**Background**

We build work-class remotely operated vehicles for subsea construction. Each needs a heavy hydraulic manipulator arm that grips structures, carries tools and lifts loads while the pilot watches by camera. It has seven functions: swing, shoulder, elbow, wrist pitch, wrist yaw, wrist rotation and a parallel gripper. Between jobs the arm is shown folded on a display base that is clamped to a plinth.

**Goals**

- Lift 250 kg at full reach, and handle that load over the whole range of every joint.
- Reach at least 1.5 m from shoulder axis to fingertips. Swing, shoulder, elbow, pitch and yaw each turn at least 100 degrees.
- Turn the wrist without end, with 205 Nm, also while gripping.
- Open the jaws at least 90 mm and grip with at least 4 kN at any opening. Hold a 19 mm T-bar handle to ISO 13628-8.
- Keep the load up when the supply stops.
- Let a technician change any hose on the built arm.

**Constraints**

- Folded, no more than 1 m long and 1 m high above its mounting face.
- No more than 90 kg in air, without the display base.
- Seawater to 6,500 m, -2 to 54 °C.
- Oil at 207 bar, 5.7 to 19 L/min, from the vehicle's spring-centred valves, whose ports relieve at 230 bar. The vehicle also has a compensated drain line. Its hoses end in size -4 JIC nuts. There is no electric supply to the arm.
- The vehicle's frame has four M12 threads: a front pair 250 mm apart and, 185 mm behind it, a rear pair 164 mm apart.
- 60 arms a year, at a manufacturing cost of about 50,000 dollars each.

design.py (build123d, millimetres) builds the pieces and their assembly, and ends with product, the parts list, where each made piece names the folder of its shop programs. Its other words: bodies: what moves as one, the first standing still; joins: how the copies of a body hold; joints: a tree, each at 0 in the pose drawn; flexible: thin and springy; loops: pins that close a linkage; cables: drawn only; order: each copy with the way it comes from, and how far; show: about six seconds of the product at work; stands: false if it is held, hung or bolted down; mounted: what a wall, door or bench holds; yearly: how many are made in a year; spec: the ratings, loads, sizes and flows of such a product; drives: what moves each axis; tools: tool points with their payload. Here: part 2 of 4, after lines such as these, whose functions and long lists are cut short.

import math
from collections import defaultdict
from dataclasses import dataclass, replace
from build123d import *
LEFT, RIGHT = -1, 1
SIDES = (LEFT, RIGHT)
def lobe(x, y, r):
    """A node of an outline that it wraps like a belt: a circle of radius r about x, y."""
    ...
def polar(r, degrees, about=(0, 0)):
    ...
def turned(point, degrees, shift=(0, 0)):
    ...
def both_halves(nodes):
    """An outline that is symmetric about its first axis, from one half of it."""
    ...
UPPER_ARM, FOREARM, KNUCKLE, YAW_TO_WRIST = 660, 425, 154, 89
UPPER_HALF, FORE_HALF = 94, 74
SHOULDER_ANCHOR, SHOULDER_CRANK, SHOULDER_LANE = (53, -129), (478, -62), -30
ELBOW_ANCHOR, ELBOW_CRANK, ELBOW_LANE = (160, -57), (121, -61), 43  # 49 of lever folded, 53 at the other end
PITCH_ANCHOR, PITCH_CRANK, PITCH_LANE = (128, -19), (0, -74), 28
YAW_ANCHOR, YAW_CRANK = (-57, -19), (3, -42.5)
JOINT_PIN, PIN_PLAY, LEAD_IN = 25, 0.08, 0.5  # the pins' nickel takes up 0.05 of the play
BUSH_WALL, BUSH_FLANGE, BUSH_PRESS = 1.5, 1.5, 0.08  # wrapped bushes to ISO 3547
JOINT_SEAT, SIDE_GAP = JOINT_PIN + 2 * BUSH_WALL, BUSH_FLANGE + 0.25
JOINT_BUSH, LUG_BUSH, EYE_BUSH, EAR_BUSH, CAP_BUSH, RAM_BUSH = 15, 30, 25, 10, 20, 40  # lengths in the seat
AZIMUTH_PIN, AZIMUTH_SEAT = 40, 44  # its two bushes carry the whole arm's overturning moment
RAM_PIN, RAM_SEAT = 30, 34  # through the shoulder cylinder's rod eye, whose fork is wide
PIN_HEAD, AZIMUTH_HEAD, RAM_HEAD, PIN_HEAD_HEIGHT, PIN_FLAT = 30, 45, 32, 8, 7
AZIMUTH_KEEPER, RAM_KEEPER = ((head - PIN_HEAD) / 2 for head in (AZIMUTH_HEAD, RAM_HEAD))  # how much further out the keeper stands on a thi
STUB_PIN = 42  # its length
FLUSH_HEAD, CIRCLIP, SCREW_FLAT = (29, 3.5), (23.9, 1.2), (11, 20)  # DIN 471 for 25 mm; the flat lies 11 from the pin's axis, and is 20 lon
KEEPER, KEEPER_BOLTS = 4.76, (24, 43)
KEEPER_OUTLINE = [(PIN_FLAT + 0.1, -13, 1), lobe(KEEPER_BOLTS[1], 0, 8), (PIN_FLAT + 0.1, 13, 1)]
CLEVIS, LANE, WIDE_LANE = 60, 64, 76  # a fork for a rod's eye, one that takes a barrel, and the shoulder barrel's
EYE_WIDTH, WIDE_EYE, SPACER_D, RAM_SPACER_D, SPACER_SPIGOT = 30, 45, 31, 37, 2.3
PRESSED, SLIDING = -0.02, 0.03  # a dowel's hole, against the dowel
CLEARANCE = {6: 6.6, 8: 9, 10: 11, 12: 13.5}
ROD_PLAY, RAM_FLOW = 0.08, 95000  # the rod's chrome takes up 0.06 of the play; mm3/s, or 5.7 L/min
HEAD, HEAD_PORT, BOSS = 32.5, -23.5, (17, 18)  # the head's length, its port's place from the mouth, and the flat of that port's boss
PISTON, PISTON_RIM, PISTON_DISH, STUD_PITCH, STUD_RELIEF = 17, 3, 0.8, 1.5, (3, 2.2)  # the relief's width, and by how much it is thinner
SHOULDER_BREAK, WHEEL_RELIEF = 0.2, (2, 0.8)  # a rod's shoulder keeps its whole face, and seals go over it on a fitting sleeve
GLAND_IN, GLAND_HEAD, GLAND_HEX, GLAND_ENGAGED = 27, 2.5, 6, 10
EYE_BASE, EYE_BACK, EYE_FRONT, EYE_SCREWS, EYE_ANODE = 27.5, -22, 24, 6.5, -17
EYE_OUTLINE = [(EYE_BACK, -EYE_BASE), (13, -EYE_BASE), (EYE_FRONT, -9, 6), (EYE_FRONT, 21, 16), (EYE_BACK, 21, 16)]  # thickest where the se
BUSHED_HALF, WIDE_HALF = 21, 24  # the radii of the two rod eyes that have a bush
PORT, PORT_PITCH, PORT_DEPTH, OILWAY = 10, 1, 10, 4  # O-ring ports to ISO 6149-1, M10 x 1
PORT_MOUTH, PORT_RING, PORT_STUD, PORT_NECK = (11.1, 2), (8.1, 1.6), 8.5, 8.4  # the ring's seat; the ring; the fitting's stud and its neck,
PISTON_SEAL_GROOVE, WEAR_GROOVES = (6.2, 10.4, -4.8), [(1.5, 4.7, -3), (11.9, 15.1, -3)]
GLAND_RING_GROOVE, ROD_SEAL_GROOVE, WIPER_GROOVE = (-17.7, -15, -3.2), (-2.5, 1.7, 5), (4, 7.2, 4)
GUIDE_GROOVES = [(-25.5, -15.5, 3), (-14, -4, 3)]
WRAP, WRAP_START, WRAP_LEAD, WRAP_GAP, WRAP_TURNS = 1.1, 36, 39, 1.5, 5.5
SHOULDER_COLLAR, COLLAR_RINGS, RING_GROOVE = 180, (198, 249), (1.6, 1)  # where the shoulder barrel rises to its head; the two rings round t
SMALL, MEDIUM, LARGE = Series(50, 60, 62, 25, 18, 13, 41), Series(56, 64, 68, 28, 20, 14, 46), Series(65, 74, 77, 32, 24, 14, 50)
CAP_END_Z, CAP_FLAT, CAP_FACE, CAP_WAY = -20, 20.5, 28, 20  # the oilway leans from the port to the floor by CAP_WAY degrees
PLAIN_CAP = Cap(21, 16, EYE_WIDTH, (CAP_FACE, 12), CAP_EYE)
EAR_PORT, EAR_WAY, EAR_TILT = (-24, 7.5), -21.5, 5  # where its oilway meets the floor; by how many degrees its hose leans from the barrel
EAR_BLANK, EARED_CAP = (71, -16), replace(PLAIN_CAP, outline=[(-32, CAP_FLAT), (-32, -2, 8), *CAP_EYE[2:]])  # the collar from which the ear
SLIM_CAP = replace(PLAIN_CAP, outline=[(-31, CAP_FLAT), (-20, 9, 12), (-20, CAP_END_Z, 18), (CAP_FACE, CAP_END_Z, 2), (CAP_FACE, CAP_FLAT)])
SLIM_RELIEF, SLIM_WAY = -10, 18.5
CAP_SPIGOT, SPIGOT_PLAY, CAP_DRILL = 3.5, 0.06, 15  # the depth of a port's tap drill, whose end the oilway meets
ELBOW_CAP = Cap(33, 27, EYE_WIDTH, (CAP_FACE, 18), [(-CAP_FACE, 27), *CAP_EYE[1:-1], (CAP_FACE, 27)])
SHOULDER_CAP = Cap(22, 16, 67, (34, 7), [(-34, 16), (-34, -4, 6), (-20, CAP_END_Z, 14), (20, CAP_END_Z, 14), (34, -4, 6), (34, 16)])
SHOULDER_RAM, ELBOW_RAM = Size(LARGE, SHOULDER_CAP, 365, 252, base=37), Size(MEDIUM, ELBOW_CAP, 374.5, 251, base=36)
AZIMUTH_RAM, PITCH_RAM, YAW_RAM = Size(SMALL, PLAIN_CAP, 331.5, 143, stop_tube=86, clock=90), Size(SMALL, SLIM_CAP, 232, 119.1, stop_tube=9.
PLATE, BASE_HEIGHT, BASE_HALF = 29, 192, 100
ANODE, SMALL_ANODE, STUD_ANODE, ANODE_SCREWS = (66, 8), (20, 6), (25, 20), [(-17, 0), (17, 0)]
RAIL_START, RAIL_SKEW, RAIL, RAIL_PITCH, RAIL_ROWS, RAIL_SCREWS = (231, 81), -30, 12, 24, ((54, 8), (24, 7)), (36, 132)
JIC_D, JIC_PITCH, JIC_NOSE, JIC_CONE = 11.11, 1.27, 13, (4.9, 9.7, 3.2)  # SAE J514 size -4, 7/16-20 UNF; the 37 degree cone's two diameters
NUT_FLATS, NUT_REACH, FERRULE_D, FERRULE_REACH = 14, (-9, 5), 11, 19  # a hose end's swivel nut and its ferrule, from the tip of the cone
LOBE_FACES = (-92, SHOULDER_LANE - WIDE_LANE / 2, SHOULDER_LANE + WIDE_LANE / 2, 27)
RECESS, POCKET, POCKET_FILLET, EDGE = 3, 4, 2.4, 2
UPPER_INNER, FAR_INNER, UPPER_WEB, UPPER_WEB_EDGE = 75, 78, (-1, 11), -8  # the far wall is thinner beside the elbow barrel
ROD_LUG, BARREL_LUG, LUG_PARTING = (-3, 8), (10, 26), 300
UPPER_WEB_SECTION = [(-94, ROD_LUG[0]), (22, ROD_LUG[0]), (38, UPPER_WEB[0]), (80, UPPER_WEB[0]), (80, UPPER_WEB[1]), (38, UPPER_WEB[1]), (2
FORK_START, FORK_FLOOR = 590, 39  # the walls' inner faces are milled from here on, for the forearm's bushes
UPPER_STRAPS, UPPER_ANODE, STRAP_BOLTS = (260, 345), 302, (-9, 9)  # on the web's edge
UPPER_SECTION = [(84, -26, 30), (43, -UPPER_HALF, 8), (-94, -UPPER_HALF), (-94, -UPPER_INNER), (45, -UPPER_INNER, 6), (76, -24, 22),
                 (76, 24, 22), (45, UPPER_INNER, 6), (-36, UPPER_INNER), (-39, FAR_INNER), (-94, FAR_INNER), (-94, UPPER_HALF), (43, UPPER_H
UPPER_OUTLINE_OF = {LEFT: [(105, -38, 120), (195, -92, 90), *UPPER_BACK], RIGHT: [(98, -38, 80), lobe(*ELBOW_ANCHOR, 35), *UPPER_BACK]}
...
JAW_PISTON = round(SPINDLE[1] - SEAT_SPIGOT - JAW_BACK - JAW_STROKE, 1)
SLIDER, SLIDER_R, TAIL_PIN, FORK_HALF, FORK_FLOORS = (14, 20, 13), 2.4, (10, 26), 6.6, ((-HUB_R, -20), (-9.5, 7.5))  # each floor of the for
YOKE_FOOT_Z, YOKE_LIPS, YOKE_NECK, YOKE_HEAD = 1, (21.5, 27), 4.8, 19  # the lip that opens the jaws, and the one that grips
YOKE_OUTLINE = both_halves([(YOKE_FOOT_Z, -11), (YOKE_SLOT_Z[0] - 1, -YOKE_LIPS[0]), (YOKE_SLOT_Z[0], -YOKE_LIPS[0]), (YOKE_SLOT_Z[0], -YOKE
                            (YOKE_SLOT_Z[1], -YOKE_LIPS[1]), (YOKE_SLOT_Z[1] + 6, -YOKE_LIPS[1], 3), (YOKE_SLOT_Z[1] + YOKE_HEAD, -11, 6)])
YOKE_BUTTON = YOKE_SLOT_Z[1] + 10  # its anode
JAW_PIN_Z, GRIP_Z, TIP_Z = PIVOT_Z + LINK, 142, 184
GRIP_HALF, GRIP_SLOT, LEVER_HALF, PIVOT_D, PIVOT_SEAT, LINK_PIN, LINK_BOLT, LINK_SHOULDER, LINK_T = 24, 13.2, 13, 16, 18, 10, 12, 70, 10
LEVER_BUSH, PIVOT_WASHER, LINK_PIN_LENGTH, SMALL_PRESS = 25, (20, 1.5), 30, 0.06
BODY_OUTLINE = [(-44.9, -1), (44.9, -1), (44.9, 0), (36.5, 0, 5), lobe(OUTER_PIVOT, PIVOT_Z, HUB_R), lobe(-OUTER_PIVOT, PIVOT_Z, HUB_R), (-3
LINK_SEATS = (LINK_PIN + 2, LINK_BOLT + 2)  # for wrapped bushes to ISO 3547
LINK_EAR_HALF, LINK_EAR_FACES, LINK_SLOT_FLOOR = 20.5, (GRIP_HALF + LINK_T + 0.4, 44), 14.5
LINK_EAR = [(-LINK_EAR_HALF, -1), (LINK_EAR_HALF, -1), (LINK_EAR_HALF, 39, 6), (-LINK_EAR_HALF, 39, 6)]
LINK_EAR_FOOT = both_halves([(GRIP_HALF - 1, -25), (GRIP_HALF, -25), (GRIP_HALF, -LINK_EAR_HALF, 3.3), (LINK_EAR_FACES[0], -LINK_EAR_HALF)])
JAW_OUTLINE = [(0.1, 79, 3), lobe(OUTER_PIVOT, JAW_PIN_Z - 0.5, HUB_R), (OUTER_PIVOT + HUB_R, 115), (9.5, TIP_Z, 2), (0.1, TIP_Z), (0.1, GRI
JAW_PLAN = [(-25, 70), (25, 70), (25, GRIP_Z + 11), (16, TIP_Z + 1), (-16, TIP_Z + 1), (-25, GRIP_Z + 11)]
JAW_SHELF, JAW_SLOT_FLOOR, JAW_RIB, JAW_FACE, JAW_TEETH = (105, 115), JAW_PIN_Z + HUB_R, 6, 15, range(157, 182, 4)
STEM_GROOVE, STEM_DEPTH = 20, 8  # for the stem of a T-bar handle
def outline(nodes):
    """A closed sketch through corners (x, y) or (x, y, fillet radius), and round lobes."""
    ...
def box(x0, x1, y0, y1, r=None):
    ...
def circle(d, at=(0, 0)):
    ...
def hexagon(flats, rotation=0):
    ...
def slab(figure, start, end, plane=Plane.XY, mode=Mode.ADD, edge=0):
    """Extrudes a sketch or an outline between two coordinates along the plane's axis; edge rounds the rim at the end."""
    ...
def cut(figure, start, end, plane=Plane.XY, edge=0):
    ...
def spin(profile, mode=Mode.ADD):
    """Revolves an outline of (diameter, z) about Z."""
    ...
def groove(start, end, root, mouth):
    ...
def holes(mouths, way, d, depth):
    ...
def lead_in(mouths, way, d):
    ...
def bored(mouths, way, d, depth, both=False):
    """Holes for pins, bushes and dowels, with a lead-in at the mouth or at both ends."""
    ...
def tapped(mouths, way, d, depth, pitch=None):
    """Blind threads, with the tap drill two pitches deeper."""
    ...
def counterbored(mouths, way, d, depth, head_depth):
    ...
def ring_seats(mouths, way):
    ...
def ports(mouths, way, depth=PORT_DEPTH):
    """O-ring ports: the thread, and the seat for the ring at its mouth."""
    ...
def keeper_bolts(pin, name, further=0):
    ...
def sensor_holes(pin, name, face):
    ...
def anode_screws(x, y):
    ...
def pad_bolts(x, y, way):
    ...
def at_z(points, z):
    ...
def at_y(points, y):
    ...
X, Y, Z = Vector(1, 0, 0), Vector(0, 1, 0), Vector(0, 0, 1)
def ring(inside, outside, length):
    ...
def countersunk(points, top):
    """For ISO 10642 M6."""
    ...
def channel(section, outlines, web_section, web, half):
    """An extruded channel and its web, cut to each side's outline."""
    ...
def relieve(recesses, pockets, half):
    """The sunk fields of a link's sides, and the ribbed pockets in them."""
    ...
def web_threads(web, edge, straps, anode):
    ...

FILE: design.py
def make_upper_arm():
    shell, web = channel(UPPER_SECTION, UPPER_OUTLINE_OF, UPPER_WEB_SECTION, UPPER_WEB_OUTLINE, UPPER_HALF)
    wall = UPPER_HALF - UPPER_INNER
    with BuildPart() as arm:
        add([shell, web])
        cut(box(0, LUG_PARTING, ROD_LUG[0], BARREL_LUG[0]), -100, UPPER_WEB_EDGE, Plane.XZ)
        cut(box(LUG_PARTING, FORK_START, ROD_LUG[1], BARREL_LUG[1]), -100, UPPER_WEB_EDGE, Plane.XZ)
        relieve(UPPER_RECESSES, UPPER_POCKETS, UPPER_HALF)
        cut(box(FORK_START, UPPER_ARM + 60, -FORE_HALF - SIDE_GAP, FORE_HALF + SIDE_GAP, 10), -100, FORK_FLOOR, Plane.XZ)
        bored([(0, 0, -UPPER_HALF)], Z, JOINT_SEAT, 2 * UPPER_HALF, both=True)
        bored([(UPPER_ARM, 0, -UPPER_HALF)], Z, JOINT_PIN, 2 * UPPER_HALF)
        bored(at_z([SHOULDER_CRANK], -UPPER_HALF), Z, RAM_PIN, UPPER_HALF + ROD_LUG[1])
        bored(at_z([ELBOW_ANCHOR], UPPER_HALF), -Z, JOINT_PIN, UPPER_HALF - BARREL_LUG[0])
        sensor_holes((UPPER_ARM, 0), "elbow", UPPER_HALF)
        web_threads(UPPER_WEB, UPPER_WEB_EDGE, UPPER_STRAPS, UPPER_ANODE)
        elbow_keeper = keeper_bolts((UPPER_ARM, 0), "elbow")
        holes(at_z(elbow_keeper + keeper_bolts(SHOULDER_CRANK, "shoulder rod", RAM_KEEPER), -UPPER_HALF), Z, 6, wall)
        holes(at_z(elbow_keeper + keeper_bolts(ELBOW_ANCHOR, "elbow anchor") + pad_bolts(*UPPER_PAD), UPPER_HALF), -Z, 6, wall)
    return arm.part


def make_forearm():
    shell, web = channel(FORE_SECTION, FORE_OUTLINE_OF, FORE_WEB_SECTION, FORE_WEB_OUTLINE, FORE_HALF)
    wall = FORE_HALF - FORE_INNER
    with BuildPart() as arm:
        add([shell, web])
        relieve(FORE_RECESSES, FORE_POCKETS, FORE_HALF)
        cut(box(FORE_FORK, FOREARM + 60, -FORE_INNER, FORE_INNER, FORE_FORK_R), 0, FORE_RIDGE, Plane.XZ)
        bored([(x, 0, -FORE_HALF) for x in (0, FOREARM)], Z, JOINT_SEAT, 2 * FORE_HALF, both=True)
        flush_pins = [ELBOW_CRANK, PITCH_ANCHOR]
        holes(at_z(flush_pins, FORE_HALF), -Z, FLUSH_HEAD[0] + 1, FLUSH_HEAD[1])
        bored(at_z(flush_pins, FORE_HALF - FLUSH_HEAD[1]), -Z, JOINT_PIN, FORE_HALF - FLUSH_HEAD[1] - FORE_WEB[0])
        web_threads(FORE_WEB, FORE_WEB_EDGE, [FORE_STRAP], FORE_ANODE)
        for side in SIDES:
            cut(BADGE, side * FORE_HALF, side * (FORE_HALF - BADGE_DEPTH))
            holes(at_z(pad_bolts(*FORE_PAD_OF[side]), side * FORE_HALF), Z * -side, 6, wall)
    return arm.part


def make_hose_strap():
    """Closes the hoses' lane from the web to the wall, so that they cannot drop on a cylinder"""
    with BuildPart() as strap:
        slab([(-16, -7.5, 3), (16, -7.5, 3), (16, 10, 10), (8, 68, 5), (-8, 68, 5), (-16, 10, 10)], 0, KEEPER)
        holes([(x, 0, 0) for x in STRAP_BOLTS], Z, CLEARANCE[6], KEEPER)
    return strap.part


def make_rub_pad():
    with BuildPart() as pad:
        slab([lobe(*bolt, 8) for bolt in PAD_BOLTS], 0, PAD)
        holes(at_z(PAD_BOLTS, 0), Z, PAD_SLEEVE, PAD)
    return pad.part


# ================================================================ knuckle and yaw yoke
def knuckle_plate(face, figure):
    """Either plate that carries the yaw pins: face is 1 for the front one."""
    with BuildPart() as plate:
        slab(figure, face * CHEEK_IN, face * CHEEK_OUT, Plane.XZ, edge=EDGE)
        cut(outline(box(BAR[1], 200, -90, 90)) - outline(TONGUE_ROOT), face * CHEEK_IN, face * TONGUE[1], Plane.XZ)
        slab(TONGUE_OUTLINE, face * TONGUE[0], face * TONGUE[1], Plane.XZ)
        slab(circle(ANCHOR_BOSS[0], YAW_ANCHOR), face * ANCHOR_BOSS[1], face * CHEEK_IN, Plane.XZ)
        inward = Y * -face
        bored([(KNUCKLE, face * TONGUE[1], 0)], inward, JOINT_SEAT, TONGUE[1] - TONGUE[0])
        bored(at_y([YAW_ANCHOR], face * CHEEK_OUT), inward, JOINT_PIN, CHEEK_OUT - ANCHOR_BOSS[1], both=True)
        bored(at_y(KNUCKLE_BOLTS, face * CHEEK_IN), -inward, FRAME_SLEEVE[0] + SLIDING, FRAME_SLEEVE[1] / 2 + 0.5)
        holes(at_y(KNUCKLE_BOLTS, face * CHEEK_OUT), inward, CLEARANCE[10], CHEEK_OUT - CHEEK_IN)
        holes(at_y([GUARD_SCREW], face * CHEEK_OUT), inward, CLEARANCE[6], CHEEK_OUT - CHEEK_IN)
    return plate.part


def make_front_plate():
    with BuildPart() as plate:
        add(knuckle_plate(1, FRONT_OUTLINE))
        holes(at_y([*anode_screws(*KNUCKLE_ANODE), *keeper_bolts(YAW_ANCHOR, "yaw anchor"), *pad_bolts(*KNUCKLE_PAD)], CHEEK_OUT), -Y, 6, CHEEK_OUT - CHEEK_IN)
    return plate.part


def make_rear_plate():
    with BuildPart() as plate:
        add(knuckle_plate(-1, REAR_OUTLINE))
        bored(at_y([DOWEL_AT], -CHEEK_OUT), Y, DOWEL, CHEEK_OUT - CHEEK_IN)
    return plate.part


def pitch_block(side, inner):
    """The block between the knuckle's plates on one side, with the pear-shaped ear that takes the pitch pin."""
    with BuildPart() as block:
        slab(SIDE_BLOCK, side * inner, side * KNUCKLE_HALF)
        slab(PEAR, side * PEAR_FACES[0], side * PEAR_FACES[1], edge=EDGE)
        holes(at_z([keeper_bolts((0, 0), "pitch")[0], *PEAR_SCREWS], side * PEAR_FACES[1]), Z * -side, 6, PEAR_FACES[1] - PEAR_FACES[0])
        tapped(at_z(keeper_bolts((0, 0), "pitch")[1:], side * PEAR_FACES[1]), Z * -side, 6, 13)
        sensor_holes((0, 0), "pitch", side * PEAR_FACES[1])
    return block.part


def frame_threads(side):
    for face in SIDES:
        mouths = at_y([bolt for bolt in KNUCKLE_BOLTS if bolt[1] * side > 0], face * CHEEK_IN)
        tapped(mouths, Y * -face, 10, 26.5)
        bored(mouths, Y * -face, FRAME_SLEEVE[0] + PRESSED, FRAME_SLEEVE[1] / 2)


def make_left_block():
    with BuildPart() as block:
        add(pitch_block(LEFT, 48))
        cut(circle(66, (0, -35)), BAR[0], BAR[1], Plane.YZ)  # clears the yaw cylinder
        bored([(0, 0, -PEAR_FACES[1])], Z, JOINT_PIN, PEAR_FACES[1] - PEAR_FACES[0])
        frame_threads(LEFT)
    return block.part


def make_right_block():
    (outer_in, outer_out), (inner_in, inner_out) = PITCH_EARS
    with BuildPart() as block:
        add(pitch_block(RIGHT, inner_in))
        slab(INNER_EAR, inner_in, inner_out)
        slab(OUTER_EAR, outer_out, inner_in)
        cut(box(-40, BRIDGE_LIP[0], -110, 0), outer_in, inner_in)
        cut(box(-110, BRIDGE_LIP[1], outer_in, inner_in, HORN_FILLET), BRIDGE_LIP[0], BRIDGE, Plane.YZ)
        holes(at_y([DOWEL_AT], -CHEEK_IN), Y, DOWEL, CHEEK_IN + BRIDGE_TOP)
        bored([(0, 0, PEAR_FACES[1])], -Z, JOINT_PIN, PEAR_FACES[1] - inner_in)
        bored(at_z([PITCH_CRANK], outer_out), Z, JOINT_SEAT, inner_out - outer_out, both=True)
        frame_threads(RIGHT)
    return block.part


def make_knuckle_guard():
    with BuildPart() as guard:
        slab(circle(2 * GUARD_R), GUARD_SIDES[1], GUARD_SIDES[0], edge=8)
        slab(box(-GUARD_R, GUARD_RIM, -CHEEK_IN, CHEEK_IN), *GUARD_SIDES, mode=Mode.INTERSECT)
        cut(circle(ANCHOR_BOSS[0] + 1, YAW_ANCHOR), -CHEEK_IN, CHEEK_IN, Plane.XZ)
        cut(box(-85, 0, -22, 22, 7), GUARD_SIDES[0] + 4, GUARD_SIDES[1])
        for face in SIDES:
            tapped(at_y([GUARD_SCREW], face * CHEEK_IN), Y * -face, 6, 16)
    return guard.part


def make_yaw_yoke():
    with BuildPart() as yoke:
        slab(YAW_LEG, -YAW_OUT, YAW_OUT, Plane.XZ)
        cut(box(-40, YAW_FLOOR, -YAW_IN, YAW_IN), -70, 70)
        for face in SIDES:
            cut(box(-40, YAW_SLOT_FLOOR, face * YAW_SLOT[0], face * YAW_SLOT[1]), -70, 70)
        slab(YAW_FLANGE, YAW_FLOOR, YAW_TO_WRIST, Plane.YZ)
        revolve(outline([(YAW_TO_WRIST, WRIST_D / 2 + 1), (YAW_TO_WRIST, 100), (YAW_TO_WRIST - 39, 100)]), Axis.X, mode=Mode.SUBTRACT)
        bored([(0, -YAW_OUT, 0)], Y, JOINT_PIN, 2 * YAW_OUT, both=True)
        holes(at_y([YAW_CRANK], -YAW_SLOT[0]), Y, JOINT_SEAT, 2 * YAW_SLOT[0])
        for face in SIDES:
            holes(at_y([YAW_CRANK], face * YAW_OUT), Y * -face, JOINT_SEAT + 2, YAW_OUT - YAW_SLOT[1])  # lets the rod's bushes and pin in
            lead_in(at_y([YAW_CRANK], face * YAW_SLOT[0]), Y * -face, JOINT_SEAT)
        tapped([YAW_ANODE], -Z, 6, 15)
        tapped([YAW_SCREW], -Y, 6, 10)
        holes([(YAW_TO_WRIST, 0, 0)], -X, CAP_BOSS[0] + 0.2, YAW_TO_WRIST - YAW_FLOOR)
        holes([(YAW_TO_WRIST, *bolt) for bolt in YAW_BOLTS], -X, CLEARANCE[10], YAW_TO_WRIST - YAW_FLOOR)
        for face in SIDES:
            near, far = at_y(keeper_bolts((0, 0), "yaw"), face * YAW_OUT)
            holes([near], Y * -face, 6, YAW_OUT - YAW_SLOT[1])
            tapped([far], Y * -face, 6, 14)
    return yoke.part


# ================================================================ pins and keepers
def keeper_slot(start, play, head=PIN_HEAD):
    cut(box(PIN_FLAT + (head - PIN_HEAD) / 2, head, -head, head), start, start + KEEPER + play)


def pin_shank(length, d=JOINT_PIN):
    """From its lead-in to the relief under the head, at z = 0."""
    return [(0, -length), (d - 2, -length), (d - PIN_PLAY, 1.5 - length), (d - PIN_PLAY, -2), (d - 1, -2), (d - 1, 0)]


def headed_pin(length, d=JOINT_PIN, head=PIN_HEAD):
    """The head stands on z = 0; the keeper goes into a slot at its root."""
    with BuildPart() as pin:
        spin([*pin_shank(length, d), (head, 0), (head, PIN_HEAD_HEIGHT - 0.6), (head - 1.2, PIN_HEAD_HEIGHT), (0, PIN_HEAD_HEIGHT)])
        keeper_slot(0, 0.3, head)
        holes([(0, 0, PIN_HEAD_HEIGHT)], -Z, 5, 2)
    return pin.part


def make_stub_pin():
    return headed_pin(STUB_PIN)


def make_short_stub_pin():
    return headed_pin(PEAR_FACES[1] - FORE_HALF + JOINT_BUSH)


def make_base_pin():
    return headed_pin(BASE_HEIGHT - 2)


def make_azimuth_pin():
    return headed_pin(BASE_HEIGHT - 2, AZIMUTH_PIN, AZIMUTH_HEAD)


def through_pin(span):
    """With a second keeper on its far end, whose slot is wide enough for the fork's tolerance."""
    with BuildPart() as pin:
        add(headed_pin(span + PIN_HEAD_HEIGHT + 1))
        keeper_slot(-span - KEEPER - 0.4, 0.8)
    return pin.part


def make_elbow_pin():
    return through_pin(2 * UPPER_HALF)


def make_lobe_pin():
    return through_pin(LOBE_FACES[3] - LOBE_FACES[0])


def make_shoulder_ram_pin():
    return headed_pin(UPPER_HALF + ROD_LUG[1], RAM_PIN, RAM_HEAD)


def make_anchor_pin():
    return headed_pin(UPPER_HALF - BARREL_LUG[0])


def make_yaw_anchor_pin():
    return headed_pin(2 * CHEEK_OUT)


CIRCLIP_Z = FORE_WEB[0] - FORE_HALF + FLUSH_HEAD[1] - 0.6 - CIRCLIP[1]  # from a flush pin's head, with room for the extrusion's tolerance


def make_flush_pin():
    """For the two cylinders in the forearm: its head is sunk in the wall, and a circlip holds it behind the web."""
    head, height = FLUSH_HEAD
    with BuildPart() as pin:
        spin([*pin_shank(4 - CIRCLIP_Z), (head, 0), (head, height - 0.7), (head - 1, height - 0.2), (0, height - 0.2)])
        groove(CIRCLIP_Z - 0.05, CIRCLIP_Z + CIRCLIP[1] + 0.05, CIRCLIP[0], JOINT_PIN)
    return pin.part

def eye_pin(length):
    """The rod eye's set screws stand in its flat, which holds it both ways."""
    d, half = JOINT_PIN - PIN_PLAY, length / 2
    with BuildPart() as pin:
        spin([(0, -half), (d - 2, -half), (d, 1 - half), (d, half - 1), (d - 2, half), (0, half)])
        cut(box(SCREW_FLAT[0], JOINT_PIN, -JOINT_PIN, JOINT_PIN), -SCREW_FLAT[1] / 2, SCREW_FLAT[1] / 2)
    return pin.part


def make_long_eye_pin():
    return eye_pin(CLEVIS + 2 * EYE_BUSH + 4)


def make_eye_pin():
    return eye_pin(2 * YAW_SLOT[0] - 1)


def make_short_eye_pin():
    return eye_pin(PITCH_EARS[1][1] - PITCH_EARS[0][1] - 2)


def make_keeper():
    with BuildPart() as keeper:
        slab(KEEPER_OUTLINE, 0, KEEPER)
        holes([(x, 0, 0) for x in KEEPER_BOLTS], Z, CLEARANCE[6], KEEPER)
    return keeper.part


def bush(length, flange=0, pin=JOINT_PIN, seat=JOINT_SEAT):
    """It goes in toward -Z; its flange stands on z = 0."""
    bore, outside = pin + 0.02, seat + BUSH_PRESS
    with BuildPart() as part:
        spin([(bore, -length), (outside - 0.6, -length), (outside, 0.8 - length), (outside, 0), (bore, 0)])
        if flange:
            spin(box(bore, JOINT_PIN + 10, 0, flange))
    return part.part


# ================================================================ cylinders: Z along the rod, Y along the pins
# Barrels, welded caps and rod eyes are annealed Ti-6Al-4V (grade 5), as are the gripper's levers and links.
def open_end(size, floor):
    """The bore with the gland's seat, and the port whose oil passes round the gland's nose."""
    series, mouth = size.series, size.mouth
    port, relief, outward = mouth + HEAD_PORT, mouth - GLAND_ENGAGED, Vector(*polar(1, size.clock))
    slab([lobe(0, 0, series.head / 2), *[turned((series.boss, side * BOSS[0] / 2), size.clock) for side in SIDES]], port - BOSS[1] / 2, port + BOSS[1] / 2)
    spin([(0, floor), (series.bore, floor), (series.bore, mouth - GLAND_IN - 2), (series.land, mouth - GLAND_IN), (series.land, relief - 4.4), (series.thread - 1.6, relief - 2.7),
          (series.thread + 0.2, relief - 1.8), (series.thread + 0.2, relief), (series.thread, relief), (series.thread, mouth), (0, mouth)], Mode.SUBTRACT)
    holes([outward * series.boss + Z * port], -outward, PORT, series.boss - series.bore / 2 + 1)
    ring_seats([outward * series.boss + Z * port], -outward)


def shape_eye(cap):
    for side in SIDES:
        cut(box(-45, 45, -45, cap.disc), side * cap.width / 2, side * 45, Plane.XZ)
    cut(outline(box(-50, 50, -45, cap.outline[0][1])) - outline(cap.outline), -45, 45, Plane.XZ)
    bored([(0, -cap.width / 2, 0)], Y, JOINT_SEAT, cap.width, both=True)


def tube(size, start, head):
    """A barrel's outside, from its start; it rises to its head at 45 degrees."""
    series = size.series
    rise = (series.head - series.barrel) / 2
    spin([(0, start), (series.barrel, start), (series.barrel, head - rise), (series.head, head), (series.head, size.mouth - LEAD_IN), (series.head - 2 * LEAD_IN, size.mouth), (0, size.mouth)])


def barrel(size):
    """One piece with its eye, so that each port lies true to the pin."""
    with BuildPart() as body:
        tube(size, CAP_END_Z, size.mouth - HEAD)
        if size.cap is EARED_CAP:
            slab(circle(EAR_BLANK[0]), EAR_BLANK[1], size.cap.disc)
        shape_eye(size.cap)
        open_end(size, size.cap.floor)
    return body.part


def leaning_port(side):
    """For the hose, or for the relief valve; its oilway is drilled through it."""
    (face, z), (across, up) = PLAIN_CAP.port, polar(1, CAP_WAY)
    ports([(side * face, 0, z)], X * -side)
    holes([(side * face, 0, z - 1.3)], Vector(-side * across, 0, up), OILWAY, 38)


def make_azimuth_barrel():
    with BuildPart() as body:
        add(barrel(AZIMUTH_RAM))
        for side in SIDES:
            leaning_port(side)
    return body.part


def make_pitch_barrel():
    with BuildPart() as body:
        add(barrel(PITCH_RAM))
        ports([(CAP_FACE, 0, z) for z in (SLIM_CAP.port[1], SLIM_RELIEF)], -X)
        holes([(SLIM_WAY, 0, SLIM_CAP.floor)], -Z, OILWAY, SLIM_CAP.floor - SLIM_RELIEF)  # drilled through the barrel's mouth
    return body.part


def make_yaw_barrel():
    x, z = EAR_PORT
    with BuildPart() as body:
        add(barrel(YAW_RAM))
        leaning_port(RIGHT)
        ports([(x, -EYE_WIDTH / 2, z)], Y)
        holes([(x, -EYE_WIDTH / 2, z)], Y, PORT - PORT_PITCH, EYE_WIDTH / 2 + 3)
        holes([(EAR_WAY, 0, EARED_CAP.floor)], -Z, OILWAY, EARED_CAP.floor - z)  # drilled through the barrel's mouth
    return body.part


def make_long_barrel():
    seam, (width, deep) = SHOULDER_CAP.floor - CAP_SPIGOT, RING_GROOVE
    root = LARGE.head - 2 * deep
    with BuildPart() as body:
        tube(SHOULDER_RAM, seam, SHOULDER_COLLAR)
        for z in COLLAR_RINGS:
            spin([(LARGE.head, z - deep), (root, z), (root, z + width), (LARGE.head, z + width + deep)], Mode.SUBTRACT)
        open_end(SHOULDER_RAM, seam)
    return body.part


def make_elbow_barrel():
    seam = ELBOW_CAP.floor - CAP_SPIGOT
    with BuildPart() as body:
        tube(ELBOW_RAM, seam, ELBOW_RAM.mouth - HEAD)
        open_end(ELBOW_RAM, seam)
    return body.part


def welded_cap(size):
    """Its spigot centres the barrel and backs an electron-beam weld through the whole wall.
    The weldment is stress-relieved in vacuum at 600 C; then the eye and the ports are cut, and the bore is honed."""
    series, cap = size.series, size.cap
    seam, spigot, (face, z) = cap.floor - CAP_SPIGOT, series.bore - SPIGOT_PLAY, cap.port
    with BuildPart() as body:
        spin([(0, CAP_END_Z), (series.barrel, CAP_END_Z), (series.barrel, seam), (spigot, seam), (spigot, cap.floor - LEAD_IN), (spigot - 2 * LEAD_IN, cap.floor), (0, cap.floor)])
        shape_eye(cap)
        for side in SIDES:  # for the hose, and for the relief valve
            ports([(side * face, 0, z)], X * -side)
            holes([(side * face, 0, z)], X * -side, PORT - PORT_PITCH, CAP_DRILL)
            holes([(side * (face - (CAP_DRILL + PORT_DEPTH) / 2), 0, cap.floor)], -Z, OILWAY, cap.floor - z)
    return body.part


def make_shoulder_cap():
    return welded_cap(SHOULDER_RAM)


def make_elbow_cap():
    return welded_cap(ELBOW_RAM)


def stud(d, shoulder, end):
    """The outline of a fine-threaded end, from its tip to the root of its relief."""
    way = math.copysign(1, shoulder - end)
    runout, root = shoulder - STUD_RELIEF[0] * way, d - STUD_RELIEF[1]
    return [(0, end), (d - 2.4, end), (d, end + 1.2 * way), (d, runout), (root, runout), (root, shoulder)]


def rooted(band, d):
    """A cylinder's groove for a ring that runs on this diameter."""
    return (*band[:2], d + band[2])


def rod(size):
    """Hard-chromed 17-4 PH, from bar that is bought aged to H1150, in one piece with its piston, whose front is at z = 0.
    Only the piston's rim lands on the floor and only its hub on the gland, so the oilways stay open at both ends of the stroke."""
    series = size.series
    d, rim, dish = series.rod - ROD_PLAY, series.bore - 0.5, series.bore - 2 * PISTON_RIM
    neck = d - WHEEL_RELIEF[1]
    with BuildPart() as bar:
        spin([(0, PISTON_DISH - PISTON), (dish, PISTON_DISH - PISTON), (dish + 2 * PISTON_DISH, -PISTON), (rim - 1, -PISTON), (rim, 0.5 - PISTON), (rim, -0.6), (series.hub, 0),
              (neck, 0), (neck, WHEEL_RELIEF[0]), (d, WHEEL_RELIEF[0]), (d, size.rod - SHOULDER_BREAK), (d - 2 * SHOULDER_BREAK, size.rod),
              *stud(series.stud, size.rod, size.rod + series.engaged)[::-1]])
        for band in (PISTON_SEAL_GROOVE, *WEAR_GROOVES):
            start, end, root = rooted(band, series.bore)
            groove(start - PISTON, end - PISTON, root, series.bore)
        holes([(0, side * 17, -PISTON) for side in SIDES], Z, 4, 5)  # a pin spanner holds it while the eye is tightened
    return bar.part


def make_long_rod():
    return rod(SHOULDER_RAM)


def make_elbow_rod():
    return rod(ELBOW_RAM)


def make_azimuth_rod():
    return rod(AZIMUTH_RAM)


def make_pitch_rod():
    return rod(PITCH_RAM)


def make_yaw_rod():
    return rod(YAW_RAM)


def gland(series):
    """The shoulder that meets the barrel is at z = 0. Oil from the barrel's port passes round its nose."""
    top, bore, nose, land, under = GLAND_HEAD + GLAND_HEX, series.rod + 0.2, series.bore - 9, series.land - 0.1, series.thread - STUD_RELIEF[1]
    with BuildPart() as body:
        spin([(bore, -GLAND_IN), (nose, -GLAND_IN), (nose, -20), (land - 1, -20), (land, -19.2), (land, -GLAND_ENGAGED - 1.5), (series.thread, -GLAND_ENGAGED),
              (series.thread, -2.5), (under, -2.5), (under, 0), (series.head, 0), (series.head, GLAND_HEAD - 0.5), (series.head - 1, GLAND_HEAD), (bore, GLAND_HEAD)])
        slab(hexagon(series.flats), GLAND_HEAD, top)
        holes([(0, 0, 0)], Z, bore, top)
        groove(*rooted(GLAND_RING_GROOVE, series.land), series.land)
        for band in (*GUIDE_GROOVES, ROD_SEAL_GROOVE, WIPER_GROOVE):
            groove(*rooted(band, series.rod), series.rod)
    return body.part


def make_gland():
    return gland(SMALL)


def make_elbow_gland():
    return gland(MEDIUM)


def make_shoulder_gland():
    return gland(LARGE)


def make_stop_tube():
    return ring(SMALL.rod + 0.03, SMALL.hub, AZIMUTH_RAM.stop_tube)


def make_pitch_stop_tube():
    """This one and the yaw's end the stroke where the cylinder's pull still bears the payload."""
    return ring(SMALL.rod + 0.03, SMALL.hub, PITCH_RAM.stop_tube)


def make_yaw_stop_tube():
    return ring(SMALL.rod + 0.03, SMALL.hub, YAW_RAM.stop_tube)


def make_rod_eye():
    """Two set screws lock it to its pin, which turns in the link's bushes; the anode on its back guards that pin."""
    with BuildPart() as block:
        slab(EYE_OUTLINE, -EYE_WIDTH / 2, EYE_WIDTH / 2, Plane.XZ)
        holes([(0, -EYE_WIDTH / 2, 0)], Y, JOINT_PIN, EYE_WIDTH)
        for side in SIDES:
            bored([(0, side * EYE_WIDTH / 2, 0)], Y * -side, JOINT_SEAT, (EYE_WIDTH - EYE_BUSH) / 2)  # for a spacer's spigot
        holes([(0, 0, -EYE_BASE)], Z, SMALL.stud, SMALL.engaged + 1)
        holes([(0, 0, -EYE_BASE)], Z, SMALL.stud - STUD_PITCH, EYE_BASE)
        holes([(EYE_FRONT, side * EYE_SCREWS, 0) for side in SIDES], -X, 6, EYE_FRONT)
        tapped([(EYE_BACK, 0, EYE_ANODE)], X, 6, 7.5)
    return block.part


def bushed_eye(size, half, width, seat):
    """Its thread is blind, so the bush is backed all round."""
    series = size.series
    with BuildPart() as block:
        slab([*[(side * (series.rod / 2 + 3), -size.base, 3) for side in SIDES], lobe(0, 0, half)], -width / 2, width / 2, Plane.XZ)
        bored([(0, -width / 2, 0)], Y, seat, width, both=True)
        tapped([(0, 0, -size.base)], Z, series.stud, series.engaged + 1, STUD_PITCH)
    return block.part


def make_bushed_eye():
    return bushed_eye(ELBOW_RAM, BUSHED_HALF, EYE_WIDTH, JOINT_SEAT)


def make_wide_eye():
    return bushed_eye(SHOULDER_RAM, WIDE_HALF, WIDE_EYE, RAM_SEAT)


def seal(start, end, root, running):
    """A ring that fills its groove from the root to the face that it runs on; it stands on z = start + 0.3."""
    with BuildPart() as part:
        spin(box(root, running, start + 0.3, end - 0.3))
    return part.part


def split_band(start, end, root, running):
    with BuildPart() as band:
        add(seal(start, end, root, running))
        cut(box(0, root + running, -0.5, 0.5), start, end)
    return band.part


def o_ring(bore, cord):
    with BuildPart() as part:
        Torus((bore + cord) / 2, cord / 2)
    return part.part


def gland_ring(series):
    return o_ring(series.land + GLAND_RING_GROOVE[2], 2)


def guide_ring(series):
    return split_band(*rooted(GUIDE_GROOVES[0], series.rod), series.rod)


def rod_seal(series):
    return seal(*rooted(ROD_SEAL_GROOVE, series.rod), series.rod - 0.7)


def wiper(series):
    return seal(*rooted(WIPER_GROOVE, series.rod), series.rod - 0.5)


def piston_seal(series):
    return seal(*rooted(PISTON_SEAL_GROOVE, series.bore), series.bore + 0.7)


def wear_band(series):
    return split_band(*rooted(WEAR_GROOVES[0], series.bore), series.bore - 0.04)


def make_spiral_wrap():
    inside = MEDIUM.barrel / 2 - 0.04
    with BuildPart() as wrap:
        with BuildLine() as coil:
            Helix(WRAP_LEAD, WRAP_LEAD * WRAP_TURNS, inside)
        sweep(Plane.XZ * outline(box(inside, inside + WRAP, 0, WRAP_LEAD - WRAP_GAP)), coil.line, is_frenet=True)
    return wrap.part


# ================================================================ rotary wrist
def rim_drilling(angle, z):
    """A radial drilling in the port cap or the housing: its mouth on the rim, and its direction."""
    return Vector(*polar(WRIST_D / 2, angle), z), -Vector(*polar(1, angle))


def plugged(angle, z, radius):
    """Drills in from the rim as far as the radius, and seats a plug."""
    mouth, inward = rim_drilling(angle, z)
    holes([mouth], inward, GALLERY, WRIST_D / 2 - radius)
    holes([mouth], inward, PLUG, PLUG_SEAT)


def make_port_cap():
    boss, face = CAP_BOSS[0], -CAP_BOSS[1]
    with BuildPart() as cap:
        spin([(0, face), (boss - 2, face), (boss, face + 1), (boss, 0), (WRIST_D - 1, 0), (WRIST_D, 0.5), (WRIST_D, CAP_END - 0.5), (WRIST_D - 1, CAP_END), (CASE_BORE - 0.06, CAP_END),
              (CASE_BORE - 0.06, CAP_END + SPIGOT - 0.8), (CASE_BORE - 1, CAP_END + SPIGOT), (MOTOR_PILOT + 0.1, CAP_END + SPIGOT), (MOTOR_PILOT + 0.1, CAP_END),
              (VALVE_D + 1.4, CAP_END), (VALVE_D + 0.4, CAP_END - 0.5), (VALVE_D + 0.4, VALVE_FLOOR), (0, VALVE_FLOOR)])
        groove(CAP_END + 2.5, CAP_END + 5.2, CASE_BORE - 3.2, CASE_BORE)
        counterbored(at_z(CAP_SCREWS, 0), Z, 6, CAP_END, 7)
        tapped(at_z(YAW_BOLTS, 0), Z, 10, 13.5)
        tapped(at_z(MOTOR_SCREWS, CAP_END), -Z, 6, 13.5)
        bored(at_z([MOTOR_DOWEL], CAP_END), -Z, WRIST_DOWEL[0] + PRESSED, WRIST_DOWEL[1] / 2)
        ports(at_z([*MOTOR_PORTS, *JAW_PORTS, DRAIN_PORT], face), Z)
        holes(at_z([*MOTOR_PORTS, DRAIN_PORT], face), Z, 5.5, VALVE_FLOOR - face)
        holes(at_z(JAW_PORTS, face), Z, OILWAY, GALLERY_Z + 2 - face)
        holes(at_z(MOTOR_PORTS, VALVE_FLOOR) + at_z(JAW_WAYS, CAP_END), -Z, *FACE_RING)
        holes(at_z(JAW_WAYS, CAP_END), -Z, OILWAY, CAP_END - GALLERY_Z)
        for angle in JAW_ANGLES:
            plugged(angle, GALLERY_Z, PORT_CIRCLE)
        plugged(FLUSH_ANGLE, GALLERY_Z, VALVE_D / 2 - 1)
    return cap.part


def rotary_groove(z, width, root):
    return z - width / 2, z + width / 2, root


def make_wrist_housing():
    union, nose, floor = UNION_D + 0.2, SPINDLE_D + 0.6, FLANGE_Z - 1
    with BuildPart() as housing:
        spin([(CASE_BORE + 2, CAP_END), (WRIST_D - 1, CAP_END), (WRIST_D, CAP_END + 0.5), (WRIST_D, NOSE_START), (NOSE_D, NOSE_END), (NECK_D + 1, NOSE_END),
              (NECK_D + 1, NECK_Z - 0.5), (nose, NECK_Z - 1.7), (nose, floor), (union + 1, floor), (union, floor - 0.5), (union, WEB[1] - END_FLOAT),
              (NEEDLE_OD, WEB[1] - END_FLOAT), (NEEDLE_OD, WEB[0] + 0.3), (NEEDLE_OD + 0.6, WEB[0]), (CASE_BORE, WEB[0]), (CASE_BORE, CAP_END + 1.6)])
        for band in (*[rotary_groove(z, *ROTARY_GROOVE) for z in ROTARY_SEALS], *[rotary_groove(z, *FEED_GROOVE) for z in FEEDS], NOSE_GUIDE_GROOVE, rotary_groove(NOSE_SEAL, *NOSE_GROOVE)):
            groove(*band, UNION_D)
        groove(NOSE_SEAM, NOSE_SEAM + 1.1, WRIST_D - 0.8, WRIST_D + 1)
        tapped(at_z(CAP_SCREWS, CAP_END), Z, 6, 15)
        holes(at_z([VENT], floor), -Z, OILWAY, floor - WEB[0])
        for way, angle, feed in zip(JAW_WAYS, JAW_ANGLES, FEEDS):
            holes(at_z([way], CAP_END), Z, JAW_WAY_D, feed - CAP_END + 0.5)
            plugged(angle, feed, UNION_D / 2 - 1)
        plugged(FLUSH_ANGLE, FLUSH_Z, UNION_D / 2 - 1)
    return housing.part


def spline(play=0):
    """The corners of the drive link's teeth, or of their socket."""
    pitch = 360 / SPLINE_TEETH
    return [polar((d + play) / 2, pitch * k + side * (share * pitch + math.degrees(play / d)))
            for k in range(SPLINE_TEETH) for d, side, share in ((SPLINE_ROOT, -1, 0.36), (SPLINE_D, -1, 0.14), (SPLINE_D, 1, 0.14), (SPLINE_ROOT, 1, 0.36))]


def make_spindle():
    """Of 17-4 PH bar that is bought aged to H1100, 35 HRC, for the spline in which the drive link rocks.
    Its outside is ground and hard-chromed for the seals. The jaw piston's seal passes the groove untouched, and enters its bore by a cone."""
    union, d, tail, relief = UNION_D - ROD_PLAY, SPINDLE_D - ROD_PLAY, TAIL_D - 0.02, TAIL_START + TAIL_THREAD
    with BuildPart() as spindle:
        spin([*stud(TAIL_D, relief + 3, TAIL_START), (tail, relief + 3), (tail, SPINDLE[0]), (union - 1, SPINDLE[0]), (union, SPINDLE[0] + 1.3), (union, FLANGE_Z),
              (d - 1.4, FLANGE_Z), (d, FLANGE_Z + 1.8), (d, SPINDLE[1] - 0.5), (d - 1, SPINDLE[1]), (SEAT_BORE + 1.2, SPINDLE[1]), (SEAT_BORE, SPINDLE[1] - 1.6),
              (SEAT_BORE, SHUT_GROOVE[0] - 0.5), (JAW_BORE, SHUT_GROOVE[0] - 2.5), (JAW_BORE, JAW_FLOOR), (0, JAW_FLOOR)])
        groove(*SHUT_GROOVE, JAW_BORE)
        bored([(0, 0, TAIL_START)], Z, SOCKET_D, LINK_HEADS[1][0] - 1 - TAIL_START)  # room for the drive link to orbit
        holes([(0, 0, TAIL_START)], Z, SPLINE_ROOT, SOCKET_FLOOR - TAIL_START)
        cut(spline(SPLINE_PLAY), TAIL_START, LINK_HEADS[1][1] + 0.5)
        tapped(at_z(SEAT_SCREWS, SPINDLE[1]), -Z, 8, 15.5)
        bored(at_z([SEAT_DOWEL], SPINDLE[1]), -Z, WRIST_DOWEL[0] + PRESSED, WRIST_DOWEL[1] / 2)
        holes([(-UNION_D / 2, 0, FEEDS[0])], X, JAW_OILWAY, (UNION_D - JAW_BORE) / 2 + 2)
        holes([(UNION_D / 2, 0, FEEDS[1])], -X, JAW_OILWAY, UNION_D / 2 - SHUT_WAY + 0.5)
        holes([(SHUT_WAY, 0, SPINDLE[1])], -Z, GALLERY, SPINDLE[1] - FEEDS[1] + 2)
        holes([(SHUT_WAY, 0, SPINDLE[1])], -Z, PLUG, PLUG_SEAT)
    return spindle.part


def make_backing_ring():
    """Backs the rear thrust bearing's whole track; its hub clamps the inner ring."""
    with BuildPart() as backing:
        spin([(TAIL_D + 0.03, 0), (THRUST_OD, 0), (THRUST_OD, BACKING), (RACE_D - 0.1, BACKING), (RACE_D - 0.1, SPINDLE[0] - RACE - TAIL_START - LOCK_NUT),
              (TAIL_D + 0.03, SPINDLE[0] - RACE - TAIL_START - LOCK_NUT)])
    return backing.part


def seal_cap(d):
    with BuildPart() as cap:
        spin(box(d, d + 2 * SEAL_CAP, -1.5, 1.5))
    return cap.part


def energiser(d, root):
    return o_ring((d + 2 * SEAL_CAP + root) / 2 - SEAL_CORD, SEAL_CORD)


def make_motor_stator():
    """Its drain passes round the drive link, and keeps the wrist's case at the vehicle's compensator pressure."""
    back, step, floor = VALVE_FLOOR + 0.1, CAP_END + CHANNEL_PLATE, LINK_HEADS[0][0] - 1
    with BuildPart() as stator:
        spin([(0, back), (VALVE_D - 1, back), (VALVE_D, back + 0.5), (VALVE_D, CAP_END), (MOTOR_PILOT - 1, CAP_END), (MOTOR_PILOT, CAP_END + 0.5), (MOTOR_PILOT, step), (MOTOR_D, step),
              (MOTOR_D, MOTOR_FRONT), (LINK_ROOM, MOTOR_FRONT), (LINK_ROOM, LINK_HEADS[0][1]), (SPLINE_D + SPLINE_PLAY, LINK_HEADS[0][1]), (SPLINE_D + SPLINE_PLAY, floor), (0, floor)])
        holes(at_z(MOTOR_PORTS, back), Z, 5, 6)
        holes(at_z([DRAIN_PORT], back), Z, OILWAY, floor - back)
        x, y = MOTOR_DOWEL  # a radial slot: the pilot centres the motor, and the dowel only takes its torque
        cut([lobe(x, y + end * 0.4, (WRIST_DOWEL[0] + SLIDING) / 2) for end in SIDES], CAP_END, CAP_END + WRIST_DOWEL[1] / 2 + 1)
        counterbored(at_z(MOTOR_SCREWS, MOTOR_FRONT), -Z, 6, MOTOR_FRONT - CAP_END, MOTOR_SEAT)
    return stator.part


def make_motor_rotor():
    """The drive link, drawn on the axis; its rear head orbits with the inner gear"""
    with BuildPart() as rotor:
        slab(circle(LINK_WAIST), LINK_HEADS[0][1], LINK_HEADS[1][0])
        slab(circle(LINK_BUTTON[0]), LINK_HEADS[0][0] - LINK_BUTTON[1], LINK_HEADS[0][0])
        for head in LINK_HEADS:
            slab(spline(), *head)
    return rotor.part


def make_lock_nut():
    """DIN 981 KM7; it clamps the backing ring and the inner ring, whose lengths set the spindle's end float."""
    with BuildPart() as nut:
        spin([(TAIL_D, 0), (47, 0), (52, 1.5), (52, LOCK_NUT), (TAIL_D, LOCK_NUT)])
        with PolarLocations(26, 4):
            Box(4, 5, 20, mode=Mode.SUBTRACT)
    return nut.part


# ================================================================ gripper
JAW_PISTON_Z = JAW_BACK - SEAT_FACE
JAW_SEAL_GROOVE, SEAT_RING_GROOVE = (3.9, 8.1, JAW_BORE - 4.8), (-20.3, -17.6, SEAT_BORE - 3.2)
SEAT_GUIDE_GROOVE, SEAT_SEAL_GROOVE, SEAT_WIPER_GROOVE = (-20.5, -14.5, JAW_ROD + 3), (-13, -8.8, JAW_ROD + 5), (-5.2, -2, JAW_ROD + 4)


def make_jaw_piston():
    """Of bronze, which runs on the stainless bore without galling; only its hub lands on the gripper's seat.
    Its O-ring lies in the stud's relief, so the rod's shoulder bears on its whole face."""
    d, bore, runout = JAW_BORE - 0.1, JAW_STUD + 0.2, JAW_PISTON - STUD_RELIEF[0]
    with BuildPart() as piston:
        spin([(bore + 0.3, JAW_PISTON), (bore, JAW_PISTON - 0.4), (bore, runout), (JAW_STUD, runout), (JAW_STUD, 0), (d - 4, 0), (d, 2), (d, JAW_PISTON - 1), (30, JAW_PISTON)])
        groove(*JAW_SEAL_GROOVE, JAW_BORE)
        holes([(0, side * 14, 0) for side in SIDES], Z, 4, 5)  # for a pin spanner
    return piston.part


def make_drive_yoke():
    """The jaw piston's rod, with the slotted head in which the levers' blocks slide."""
    shoulder, d, half = JAW_PISTON_Z + JAW_PISTON, JAW_ROD - ROD_PLAY, SLIDER[2] / 2
    with BuildPart() as yoke:
        spin([*stud(JAW_STUD, shoulder, JAW_PISTON_Z + 0.5), (d - 2 * SHOULDER_BREAK, shoulder), (d, shoulder + SHOULDER_BREAK), (d, YOKE_FOOT_Z), (0, YOKE_FOOT_Z)])
        slab([(x, z, *rest) for z, x, *rest in YOKE_OUTLINE], -half, half, Plane.XZ)
        holes([(0, -half, YOKE_BUTTON)], Y, 6, 2 * half)
    return yoke.part


def make_slider():
    """About its pin, which lies along Z."""
    with BuildPart() as block:
        slab(box(-SLIDER[0] / 2, SLIDER[0] / 2, -SLIDER[1] / 2, SLIDER[1] / 2, SLIDER_R), -SLIDER[2] / 2, SLIDER[2] / 2)
        bored([(0, 0, SLIDER[2] / 2)], -Z, TAIL_PIN[0] + SLIDING, SLIDER[2], both=True)
    return block.part


def make_gripper_body():
    back, neck, rim, spigot = SPINDLE[1] - SEAT_FACE, NECK_Z - SEAT_FACE, NOSE_END + 0.5 - SEAT_FACE, SEAT_BORE - 0.06
    with BuildPart() as body:
        spin([(0, back - SEAT_SPIGOT), (spigot - 1, back - SEAT_SPIGOT), (spigot, back - SEAT_SPIGOT + 0.8), (spigot, back), (NECK_D - 4, back), (NECK_D, neck),
              (NECK_D, rim), (NOSE_D, rim), (NOSE_D, 0), (0, 0)])
        for side in SIDES:
            slab(BODY_OUTLINE, side * GRIP_SLOT, side * GRIP_HALF, Plane.XZ)
            slab(LINK_EAR, side * LINK_EAR_FACES[0], side * LINK_EAR_FACES[1], Plane.XZ)
            slab([(x, side * y, *rest) for y, x, *rest in LINK_EAR_FOOT], -1, LINK_SLOT_FLOOR)
        holes([(0, 0, 0)], -Z, JAW_ROD + 0.2, SEAT_SPIGOT - back)
        groove(*SEAT_RING_GROOVE, SEAT_BORE)
        for band in (SEAT_GUIDE_GROOVE, SEAT_SEAL_GROOVE, SEAT_WIPER_GROOVE):
            groove(*band, JAW_ROD)
        holes(at_z(SEAT_SCREWS, 0), -Z, CLEARANCE[8], -back)
        holes(at_z(SEAT_SCREWS, 0), -Z, *SEAT_COUNTERBORE)
        bored(at_z([SEAT_DOWEL], back), Z, WRIST_DOWEL[0] + SLIDING, WRIST_DOWEL[1] / 2 + 1)
        pivot_holes([(side * OUTER_PIVOT, PIVOT_Z) for side in SIDES])
        bored([(side * INNER_PIVOT, -LINK_EAR_FACES[1], PIVOT_Z) for side in SIDES], Y, LINK_PIN + PRESSED, 2 * LINK_EAR_FACES[1], both=True)
        for side in SIDES:
            holes([(0, side * LINK_EAR_FACES[1], PIVOT_Z)], Y * -side, 8, LINK_EAR_FACES[1] - LINK_EAR_FACES[0])
    return body.part


def pivot_holes(places):
    """For a lever's pin, and the sunk washers that hold it at both ends."""
    holes(at_y(places, -GRIP_HALF), Y, PIVOT_D, 2 * GRIP_HALF)
    for side in SIDES:
        holes(at_y(places, side * GRIP_HALF), Y * -side, PIVOT_WASHER[0] + 0.5, PIVOT_WASHER[1])
        lead_in(at_y(places, side * (GRIP_HALF - PIVOT_WASHER[1])), Y * -side, PIVOT_D)


def make_lever():
    """About its pivot on the body."""
    tip = (TAIL_TIP[0] - OUTER_PIVOT, TAIL_TIP[1] - PIVOT_Z)
    with BuildPart() as lever:
        slab([lobe(0, 0, HUB_R), lobe(0, LINK, HUB_R - 0.5), (-7, LINK - 17, 10), (-7, 28, 10), lobe(*tip, TAIL_R)], -LEVER_HALF, LEVER_HALF, Plane.XZ)
        for floor, start in FORK_FLOORS:
            cut(box(-FORK_HALF, FORK_HALF, start, LINK - 22, 3.3), -40, floor, Plane.YZ)
        bored([(0, -LEVER_HALF, z) for z in (0, LINK)], Y, PIVOT_SEAT, 2 * LEVER_HALF, both=True)
        bored(at_y([tip], LEVER_HALF), -Y, TAIL_PIN[0] + PRESSED, 2 * LEVER_HALF)
    return lever.part


def make_link():
    with BuildPart() as link:
        slab(both_halves([lobe(0, 0, 11.7), (16, -7, 10), (LINK - 16, -7, 10), lobe(LINK, 0, 11.7)]), 0, LINK_T)
        for x, d in zip((0, LINK), LINK_SEATS):
            bored([(x, 0, LINK_T)], -Z, d, LINK_T)
    return link.part

def make_jaw():
    """In its place on the shut gripper; the notch takes the bar of a 19 mm T-bar handle to ISO 13628-8, and the groove its stem."""
    with BuildPart() as jaw:
        slab(JAW_OUTLINE, -25, 25, Plane.XZ)
        slab(JAW_PLAN, -5, 60, Plane.YZ, Mode.INTERSECT)
        cut(box(-GRIP_SLOT, GRIP_SLOT, 60, JAW_SLOT_FLOOR), -5, 60, Plane.YZ)
        for side in SIDES:
            cut(box(-5, 60, 60, JAW_SHELF[0]), side * GRIP_HALF, side * 30, Plane.XZ)
            cut(box(JAW_FACE, 80, JAW_SHELF[1], 200, 5), side * JAW_RIB, side * 30, Plane.XZ)
        for z in JAW_TEETH:
            cut(box(-30, 30, z - 0.9, z + 0.9), 0, 0.7, Plane.YZ)
        pivot_holes([(OUTER_PIVOT, JAW_PIN_Z)])
        bored([(INNER_PIVOT, -GRIP_HALF, JAW_PIN_Z)], Y, LINK_BOLT, 2 * GRIP_HALF, both=True)
        cut(circle(STEM_GROOVE, (STEM_DEPTH - STEM_GROOVE / 2, 0)), GRIP_Z, TIP_Z)
    return jaw.part


# ================================================================ bought parts
def shank(d, length):
    spin([(0, -length), (d - 1.2, -length), (d, 0.6 - length), (d, 0), (0, 0)])


def socket_screw(d, length):
    head, key = {6: (10, 5), 8: (13, 6), 10: (16, 8), 12: (18, 10)}[d]
    with BuildPart() as screw:
        shank(d, length)
        spin([(0, 0), (head, 0), (head, 0.9 * d), (head - 0.2 * d, d), (0, d)])
        cut(hexagon(key), 0.45 * d, d)
    return screw.part


def hex_head(flats, height):
    with BuildPart() as head:
        slab(hexagon(flats), 0, height)
        spin([(0, 0), (flats, 0), (1.2 * flats, 0.2 * height), (1.2 * flats, 0.8 * height), (flats, height), (0, height)], Mode.INTERSECT)
    return head.part


def hex_bolt(d, length):
    with BuildPart() as bolt:
        shank(d, length)
        add(hex_head(*{6: (10, 4), 10: (16, 6.4), 12: (18, 7.5)}[d]))
    return bolt.part


def locking_nut(d):
    flats, height, top = {8: (13, 6.8, 9.2), 10: (16, 8.4, 11.4)}[d]
    with BuildPart() as nut:
        add(hex_head(flats, height))
        spin([(0, height), (0.94 * flats, height), (0.94 * flats, top - 1), (0.8 * flats, top), (0, top)])
        holes([(0, 0, 0)], Z, d, top)
    return nut.part


def countersunk_screw(length):
    with BuildPart() as screw:
        spin([(0, -length), (4.8, -length), (6, 0.6 - length), (6, -3.7), (13.4, 0), (0, 0)])
        cut(hexagon(4), -2.6, 0)
    return screw.part


def set_screw(d, length):
    with BuildPart() as screw:
        shank(d, length)
        cut(hexagon(d / 2), -d / 2, 0)
    return screw.part


def shoulder_screw(d, shoulder, thread):
    """ISO 7379; the thread is one size under the shoulder."""
    head, height = {10: (16, 7), 12: (18, 9)}[d]
    with BuildPart() as screw:
        shank(d - 2, shoulder + thread)
        spin([(0, -shoulder), (d - 0.04, -shoulder), (d - 0.04, 0), (head, 0), (head, height - 1), (head - 2, height), (0, height)])
        cut(hexagon(d / 2), 0.4 * height, height)
    return screw.part


def dowel(d, length):
    with BuildPart() as pin:
        spin([(0, 0), (0.8 * d, 0), (d, 0.1 * d), (d, length - 0.1 * d), (0.8 * d, length), (0, length)])
    return pin.part


def pivot_pin():
    """From z = 0 to its length, tapped at both ends."""
    d, length = PIVOT_D - 0.03, 2 * (GRIP_HALF - PIVOT_WASHER[1])
    with BuildPart() as pin:
        spin([(0, 0), (d - 1, 0), (d, 0.5), (d, length - 0.5), (d - 1, length), (0, length)])
        holes([(0, 0, 0)], Z, 8, 10.5)
        holes([(0, 0, length)], -Z, 8, 10.5)
    return pin.part


def hollow_dowel(d, length):
    with BuildPart() as sleeve:
        spin([(10.5, 0), (d - 1, 0), (d, 0.8), (d, length - 0.8), (d - 1, length), (10.5, length)])
    return sleeve.part


def circlip():
    root, thickness = CIRCLIP
    with BuildPart() as clip:
        slab(circle(root + 5, (-0.5, 0)), 0, thickness)
        slab(box(0, root / 2 + 4.4, -5, 5, 2), 0, thickness)
        holes([(0, 0, 0)], Z, root, thickness)
        holes([(root / 2 + 2.2, side * 3, 0) for side in SIDES], Z, 2, thickness)
        cut(box(0, root, -0.8, 0.8), 0, thickness)
    return clip.part


def anode_blank(d, height):
    spin([(0, 0), (d, 0), (d, height - 2), (d - 4, height), (0, height)])


def anode(d, height, screws):
    with BuildPart() as disc:
        anode_blank(d, height)
        countersunk(screws, height)
    return disc.part


def stud_anode():
    with BuildPart() as stub:
        anode_blank(*STUD_ANODE)
        counterbored([(0, 0, STUD_ANODE[1])], -Z, 6, STUD_ANODE[1], 8)
    return stub.part


ELBOW_RISE, ELBOW_REACH, ADAPTER_HEX, UNION_HEX = 19, 20, 12, 5
ADAPTER_REACH, UNION_REACH = ADAPTER_HEX + JIC_NOSE, UNION_HEX + JIC_NOSE  # to the tip of the cone


def port_stud():
    spin([(0, -PORT_STUD), (PORT - 1.2, -PORT_STUD), (PORT, 0.6 - PORT_STUD), (PORT, -PORT_MOUTH[1]), (PORT_NECK, -PORT_MOUTH[1]), (PORT_NECK, 0), (0, 0)])


def jic_nose(root, tip):
    """The outline of a thread and its cone, along Z."""
    small, large, length = JIC_CONE
    base = tip - math.copysign(length, tip - root)
    return [(0, root), (JIC_D, root), (JIC_D, base), (large, base), (small, tip), (0, tip)]


def port_elbow():
    """Adjustable: it is turned to face its hose, along X, and then locked by the nut over its washer."""
    with BuildPart() as elbow:
        port_stud()
        slab(circle(14.5), 0, 1)
        add(Pos(Z=1) * hex_head(NUT_FLATS, 6))
        slab(circle(PORT), 7, ELBOW_RISE - 6)
        slab(box(-6, 6, -6, 6, 2), ELBOW_RISE - 6, ELBOW_RISE + 6)
        revolve(Pos(Z=ELBOW_RISE) * outline([(x, d / 2) for d, x in jic_nose(0, ELBOW_REACH)]), Axis((0, 0, ELBOW_RISE), X))
        holes([(0, 0, -PORT_STUD)], Z, OILWAY, PORT_STUD + ELBOW_RISE + 2.5)
        holes([(0, 0, ELBOW_RISE)], X, OILWAY, ELBOW_REACH)
    return elbow.part


def port_adapter():
    """Its long hexagon takes a socket above the heads of the frame bolts."""
    with BuildPart() as adapter:
        port_stud()
        add(hex_head(NUT_FLATS, ADAPTER_HEX))
        spin(jic_nose(ADAPTER_HEX, ADAPTER_REACH))
        holes([(0, 0, -PORT_STUD)], Z, OILWAY, PORT_STUD + ADAPTER_REACH)
    return adapter.part


def relief_valve():
    with BuildPart() as valve:
        port_stud()
        add(hex_head(NUT_FLATS, 5))
    return valve.part


def bulkhead_union():
    """The vehicle's hose goes on the cone behind the plate."""
    back = -RAIL - JIC_NOSE - 3
    with BuildPart() as union:
        spin(jic_nose(0, back))
        add(hex_head(16, UNION_HEX))
        spin(jic_nose(UNION_HEX, UNION_REACH))
        holes([(0, 0, back)], Z, OILWAY, UNION_REACH - back)
    return union.part
